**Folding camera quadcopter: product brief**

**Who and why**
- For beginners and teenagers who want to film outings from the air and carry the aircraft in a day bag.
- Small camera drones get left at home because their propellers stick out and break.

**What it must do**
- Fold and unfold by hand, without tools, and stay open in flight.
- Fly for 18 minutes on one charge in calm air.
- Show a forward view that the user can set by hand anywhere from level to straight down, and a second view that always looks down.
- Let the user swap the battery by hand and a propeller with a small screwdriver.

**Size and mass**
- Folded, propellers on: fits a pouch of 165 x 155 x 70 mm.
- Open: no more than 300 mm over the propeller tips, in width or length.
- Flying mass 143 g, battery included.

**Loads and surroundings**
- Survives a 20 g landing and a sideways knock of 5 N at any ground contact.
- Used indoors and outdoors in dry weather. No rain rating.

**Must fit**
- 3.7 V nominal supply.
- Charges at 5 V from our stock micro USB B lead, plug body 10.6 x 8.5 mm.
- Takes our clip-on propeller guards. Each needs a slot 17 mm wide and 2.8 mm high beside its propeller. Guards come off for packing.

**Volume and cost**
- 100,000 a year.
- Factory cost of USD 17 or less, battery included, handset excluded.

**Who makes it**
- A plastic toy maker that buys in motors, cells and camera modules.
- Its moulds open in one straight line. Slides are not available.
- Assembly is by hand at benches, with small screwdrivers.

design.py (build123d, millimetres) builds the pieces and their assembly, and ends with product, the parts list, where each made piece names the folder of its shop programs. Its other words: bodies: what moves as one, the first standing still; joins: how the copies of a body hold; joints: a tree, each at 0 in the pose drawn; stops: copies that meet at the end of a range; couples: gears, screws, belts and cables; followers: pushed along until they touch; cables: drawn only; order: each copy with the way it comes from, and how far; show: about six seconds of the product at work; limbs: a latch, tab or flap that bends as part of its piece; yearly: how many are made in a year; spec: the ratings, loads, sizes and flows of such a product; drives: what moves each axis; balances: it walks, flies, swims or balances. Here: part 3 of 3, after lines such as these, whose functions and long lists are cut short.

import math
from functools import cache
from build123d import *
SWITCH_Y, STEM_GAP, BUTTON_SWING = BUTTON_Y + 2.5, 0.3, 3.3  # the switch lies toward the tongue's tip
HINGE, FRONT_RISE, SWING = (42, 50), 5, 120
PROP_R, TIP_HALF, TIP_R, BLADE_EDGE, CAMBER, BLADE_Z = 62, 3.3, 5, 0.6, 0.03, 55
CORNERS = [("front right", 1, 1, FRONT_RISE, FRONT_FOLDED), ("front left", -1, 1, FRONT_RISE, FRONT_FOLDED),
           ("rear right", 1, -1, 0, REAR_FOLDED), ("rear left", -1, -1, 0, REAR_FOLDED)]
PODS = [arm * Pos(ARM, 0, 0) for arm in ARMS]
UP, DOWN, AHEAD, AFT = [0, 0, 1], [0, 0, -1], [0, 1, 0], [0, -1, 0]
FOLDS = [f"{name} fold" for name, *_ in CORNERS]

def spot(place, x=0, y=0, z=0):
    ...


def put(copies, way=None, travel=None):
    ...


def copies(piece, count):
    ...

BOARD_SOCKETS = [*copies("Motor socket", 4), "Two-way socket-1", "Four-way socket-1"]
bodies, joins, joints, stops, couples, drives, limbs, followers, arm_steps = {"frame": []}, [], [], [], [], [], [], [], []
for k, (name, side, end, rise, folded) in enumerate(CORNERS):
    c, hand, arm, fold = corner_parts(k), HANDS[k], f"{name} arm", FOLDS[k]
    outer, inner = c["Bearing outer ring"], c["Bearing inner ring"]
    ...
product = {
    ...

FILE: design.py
    "order": [
        *arm_steps,
        {"group": "board", "steps": [put("Flight board-1"), put(["Switch-1", "Switch plunger-1"], UP, 8), put(BOARD_SOCKETS, UP, 8), put("Contact block-1", DOWN, 8),
                                     put("Barometer foam-1", UP, 8), put("Barometer cap-1", UP, 8)]},
        {"group": "nose", "steps": [put("Grille-1"), put(copies("Lens", 2), AHEAD, 5), put(copies("Lamp", 2), AFT, 8)]},
        {"group": "top", "steps": [put("Upper shell-1"), put("Trim-1", UP, 16)]},
        {"group": "camera", "steps": [put("Camera bezel-1"), put("Front camera-1", AFT, 8), put("Camera shell-1", AFT, 8),
                                      put("Friction ring-1", [1, 0, 0], 4), put("Friction ring-2", [-1, 0, 0], 4)]},
        # Both flat cables are plugged in while the tray lies open, with the camera resting in its cheeks
        {"group": "tray", "steps": [put("Belly tray-1"), put(["Video board-1", "Down camera-1"], UP, 16), put("@camera", UP, 12)]},
        {"group": "charger", "steps": [put("Charger board-1"), put("Charging socket-1", UP, 8)]},
        {"group": "battery", "steps": [put("Battery case-1"), put(["Cell-1", "Battery socket-1"], UP, 14), put("@charger", UP, 14), put("Battery lid-1", UP, 6)]},
        put("Lower shell-1"), put("@board", UP, 12), put(copies("Board screw", 4), UP, 12), put("@nose", UP, 10),
        # The video board's plug goes up through the floor's window ahead of the tray
        put("@tray", DOWN, 20), put(copies("Tray screw", 3), DOWN, 10),
        *[put(f"@{name} arm", UP, 48) for name, *_ in CORNERS],
        # Each plug comes crimped to the leads of its motor, lamps or video board, and is only pushed home here
        put(["Motor plug-1", "Motor plug-2", "Two-way plug-1", "Four-way plug-1"], AHEAD, 7), put(["Motor plug-3", "Motor plug-4"], AFT, 7),
        put("@top", UP, 28), put(copies("Hinge screw", 4), UP, 28), put(copies("Shell screw", 2), DOWN, 30), put("@battery", AFT, 102),
        put(["Propeller B-2", "Propeller A-2"], UP, 14), put(["Propeller screw-3", "Propeller screw-4"], UP, 14),
        put(["Propeller A-1", "Propeller B-1"], UP, 14), put(["Propeller screw-1", "Propeller screw-2"], UP, 14),
    ],
    "show": [
        {"move": {fold: SWING for fold in FOLDS[:2]}, "seconds": 1},
        {"move": {fold: SWING for fold in FOLDS[2:]}, "seconds": 1},
        {"move": {"power button": BUTTON_SWING}, "seconds": 0.3},
        {"move": {"power button": 0}, "light": True, "seconds": 0.3},
        {"move": {"camera tilt": 60}, "seconds": 0.8},
        {"move": {f"{name} rotor": 2000 for name, *_ in CORNERS}, "seconds": 3, "steady": True},
    ],
    # The loads: a landing of 20 g and a knock on a foot, which last only a moment, and full thrust
    "spec": {"grams": 143, "volts": 3.7, "run_hours": 0.3, "loads": [
        {"on": "Front foot-1", "newtons": 8, "way": UP, "at": spot(PODS[0], 1.8, 0, -FRONT_RISE)},
        {"on": "Front foot-2", "newtons": 5, "way": [1, 0, 0], "at": spot(PODS[1], 1.8, 0, -FRONT_RISE)},
        {"on": "Propeller A-1", "newtons": 0.6, "way": UP, "at": spot(PODS[0], z=BLADE_Z)}]},
}
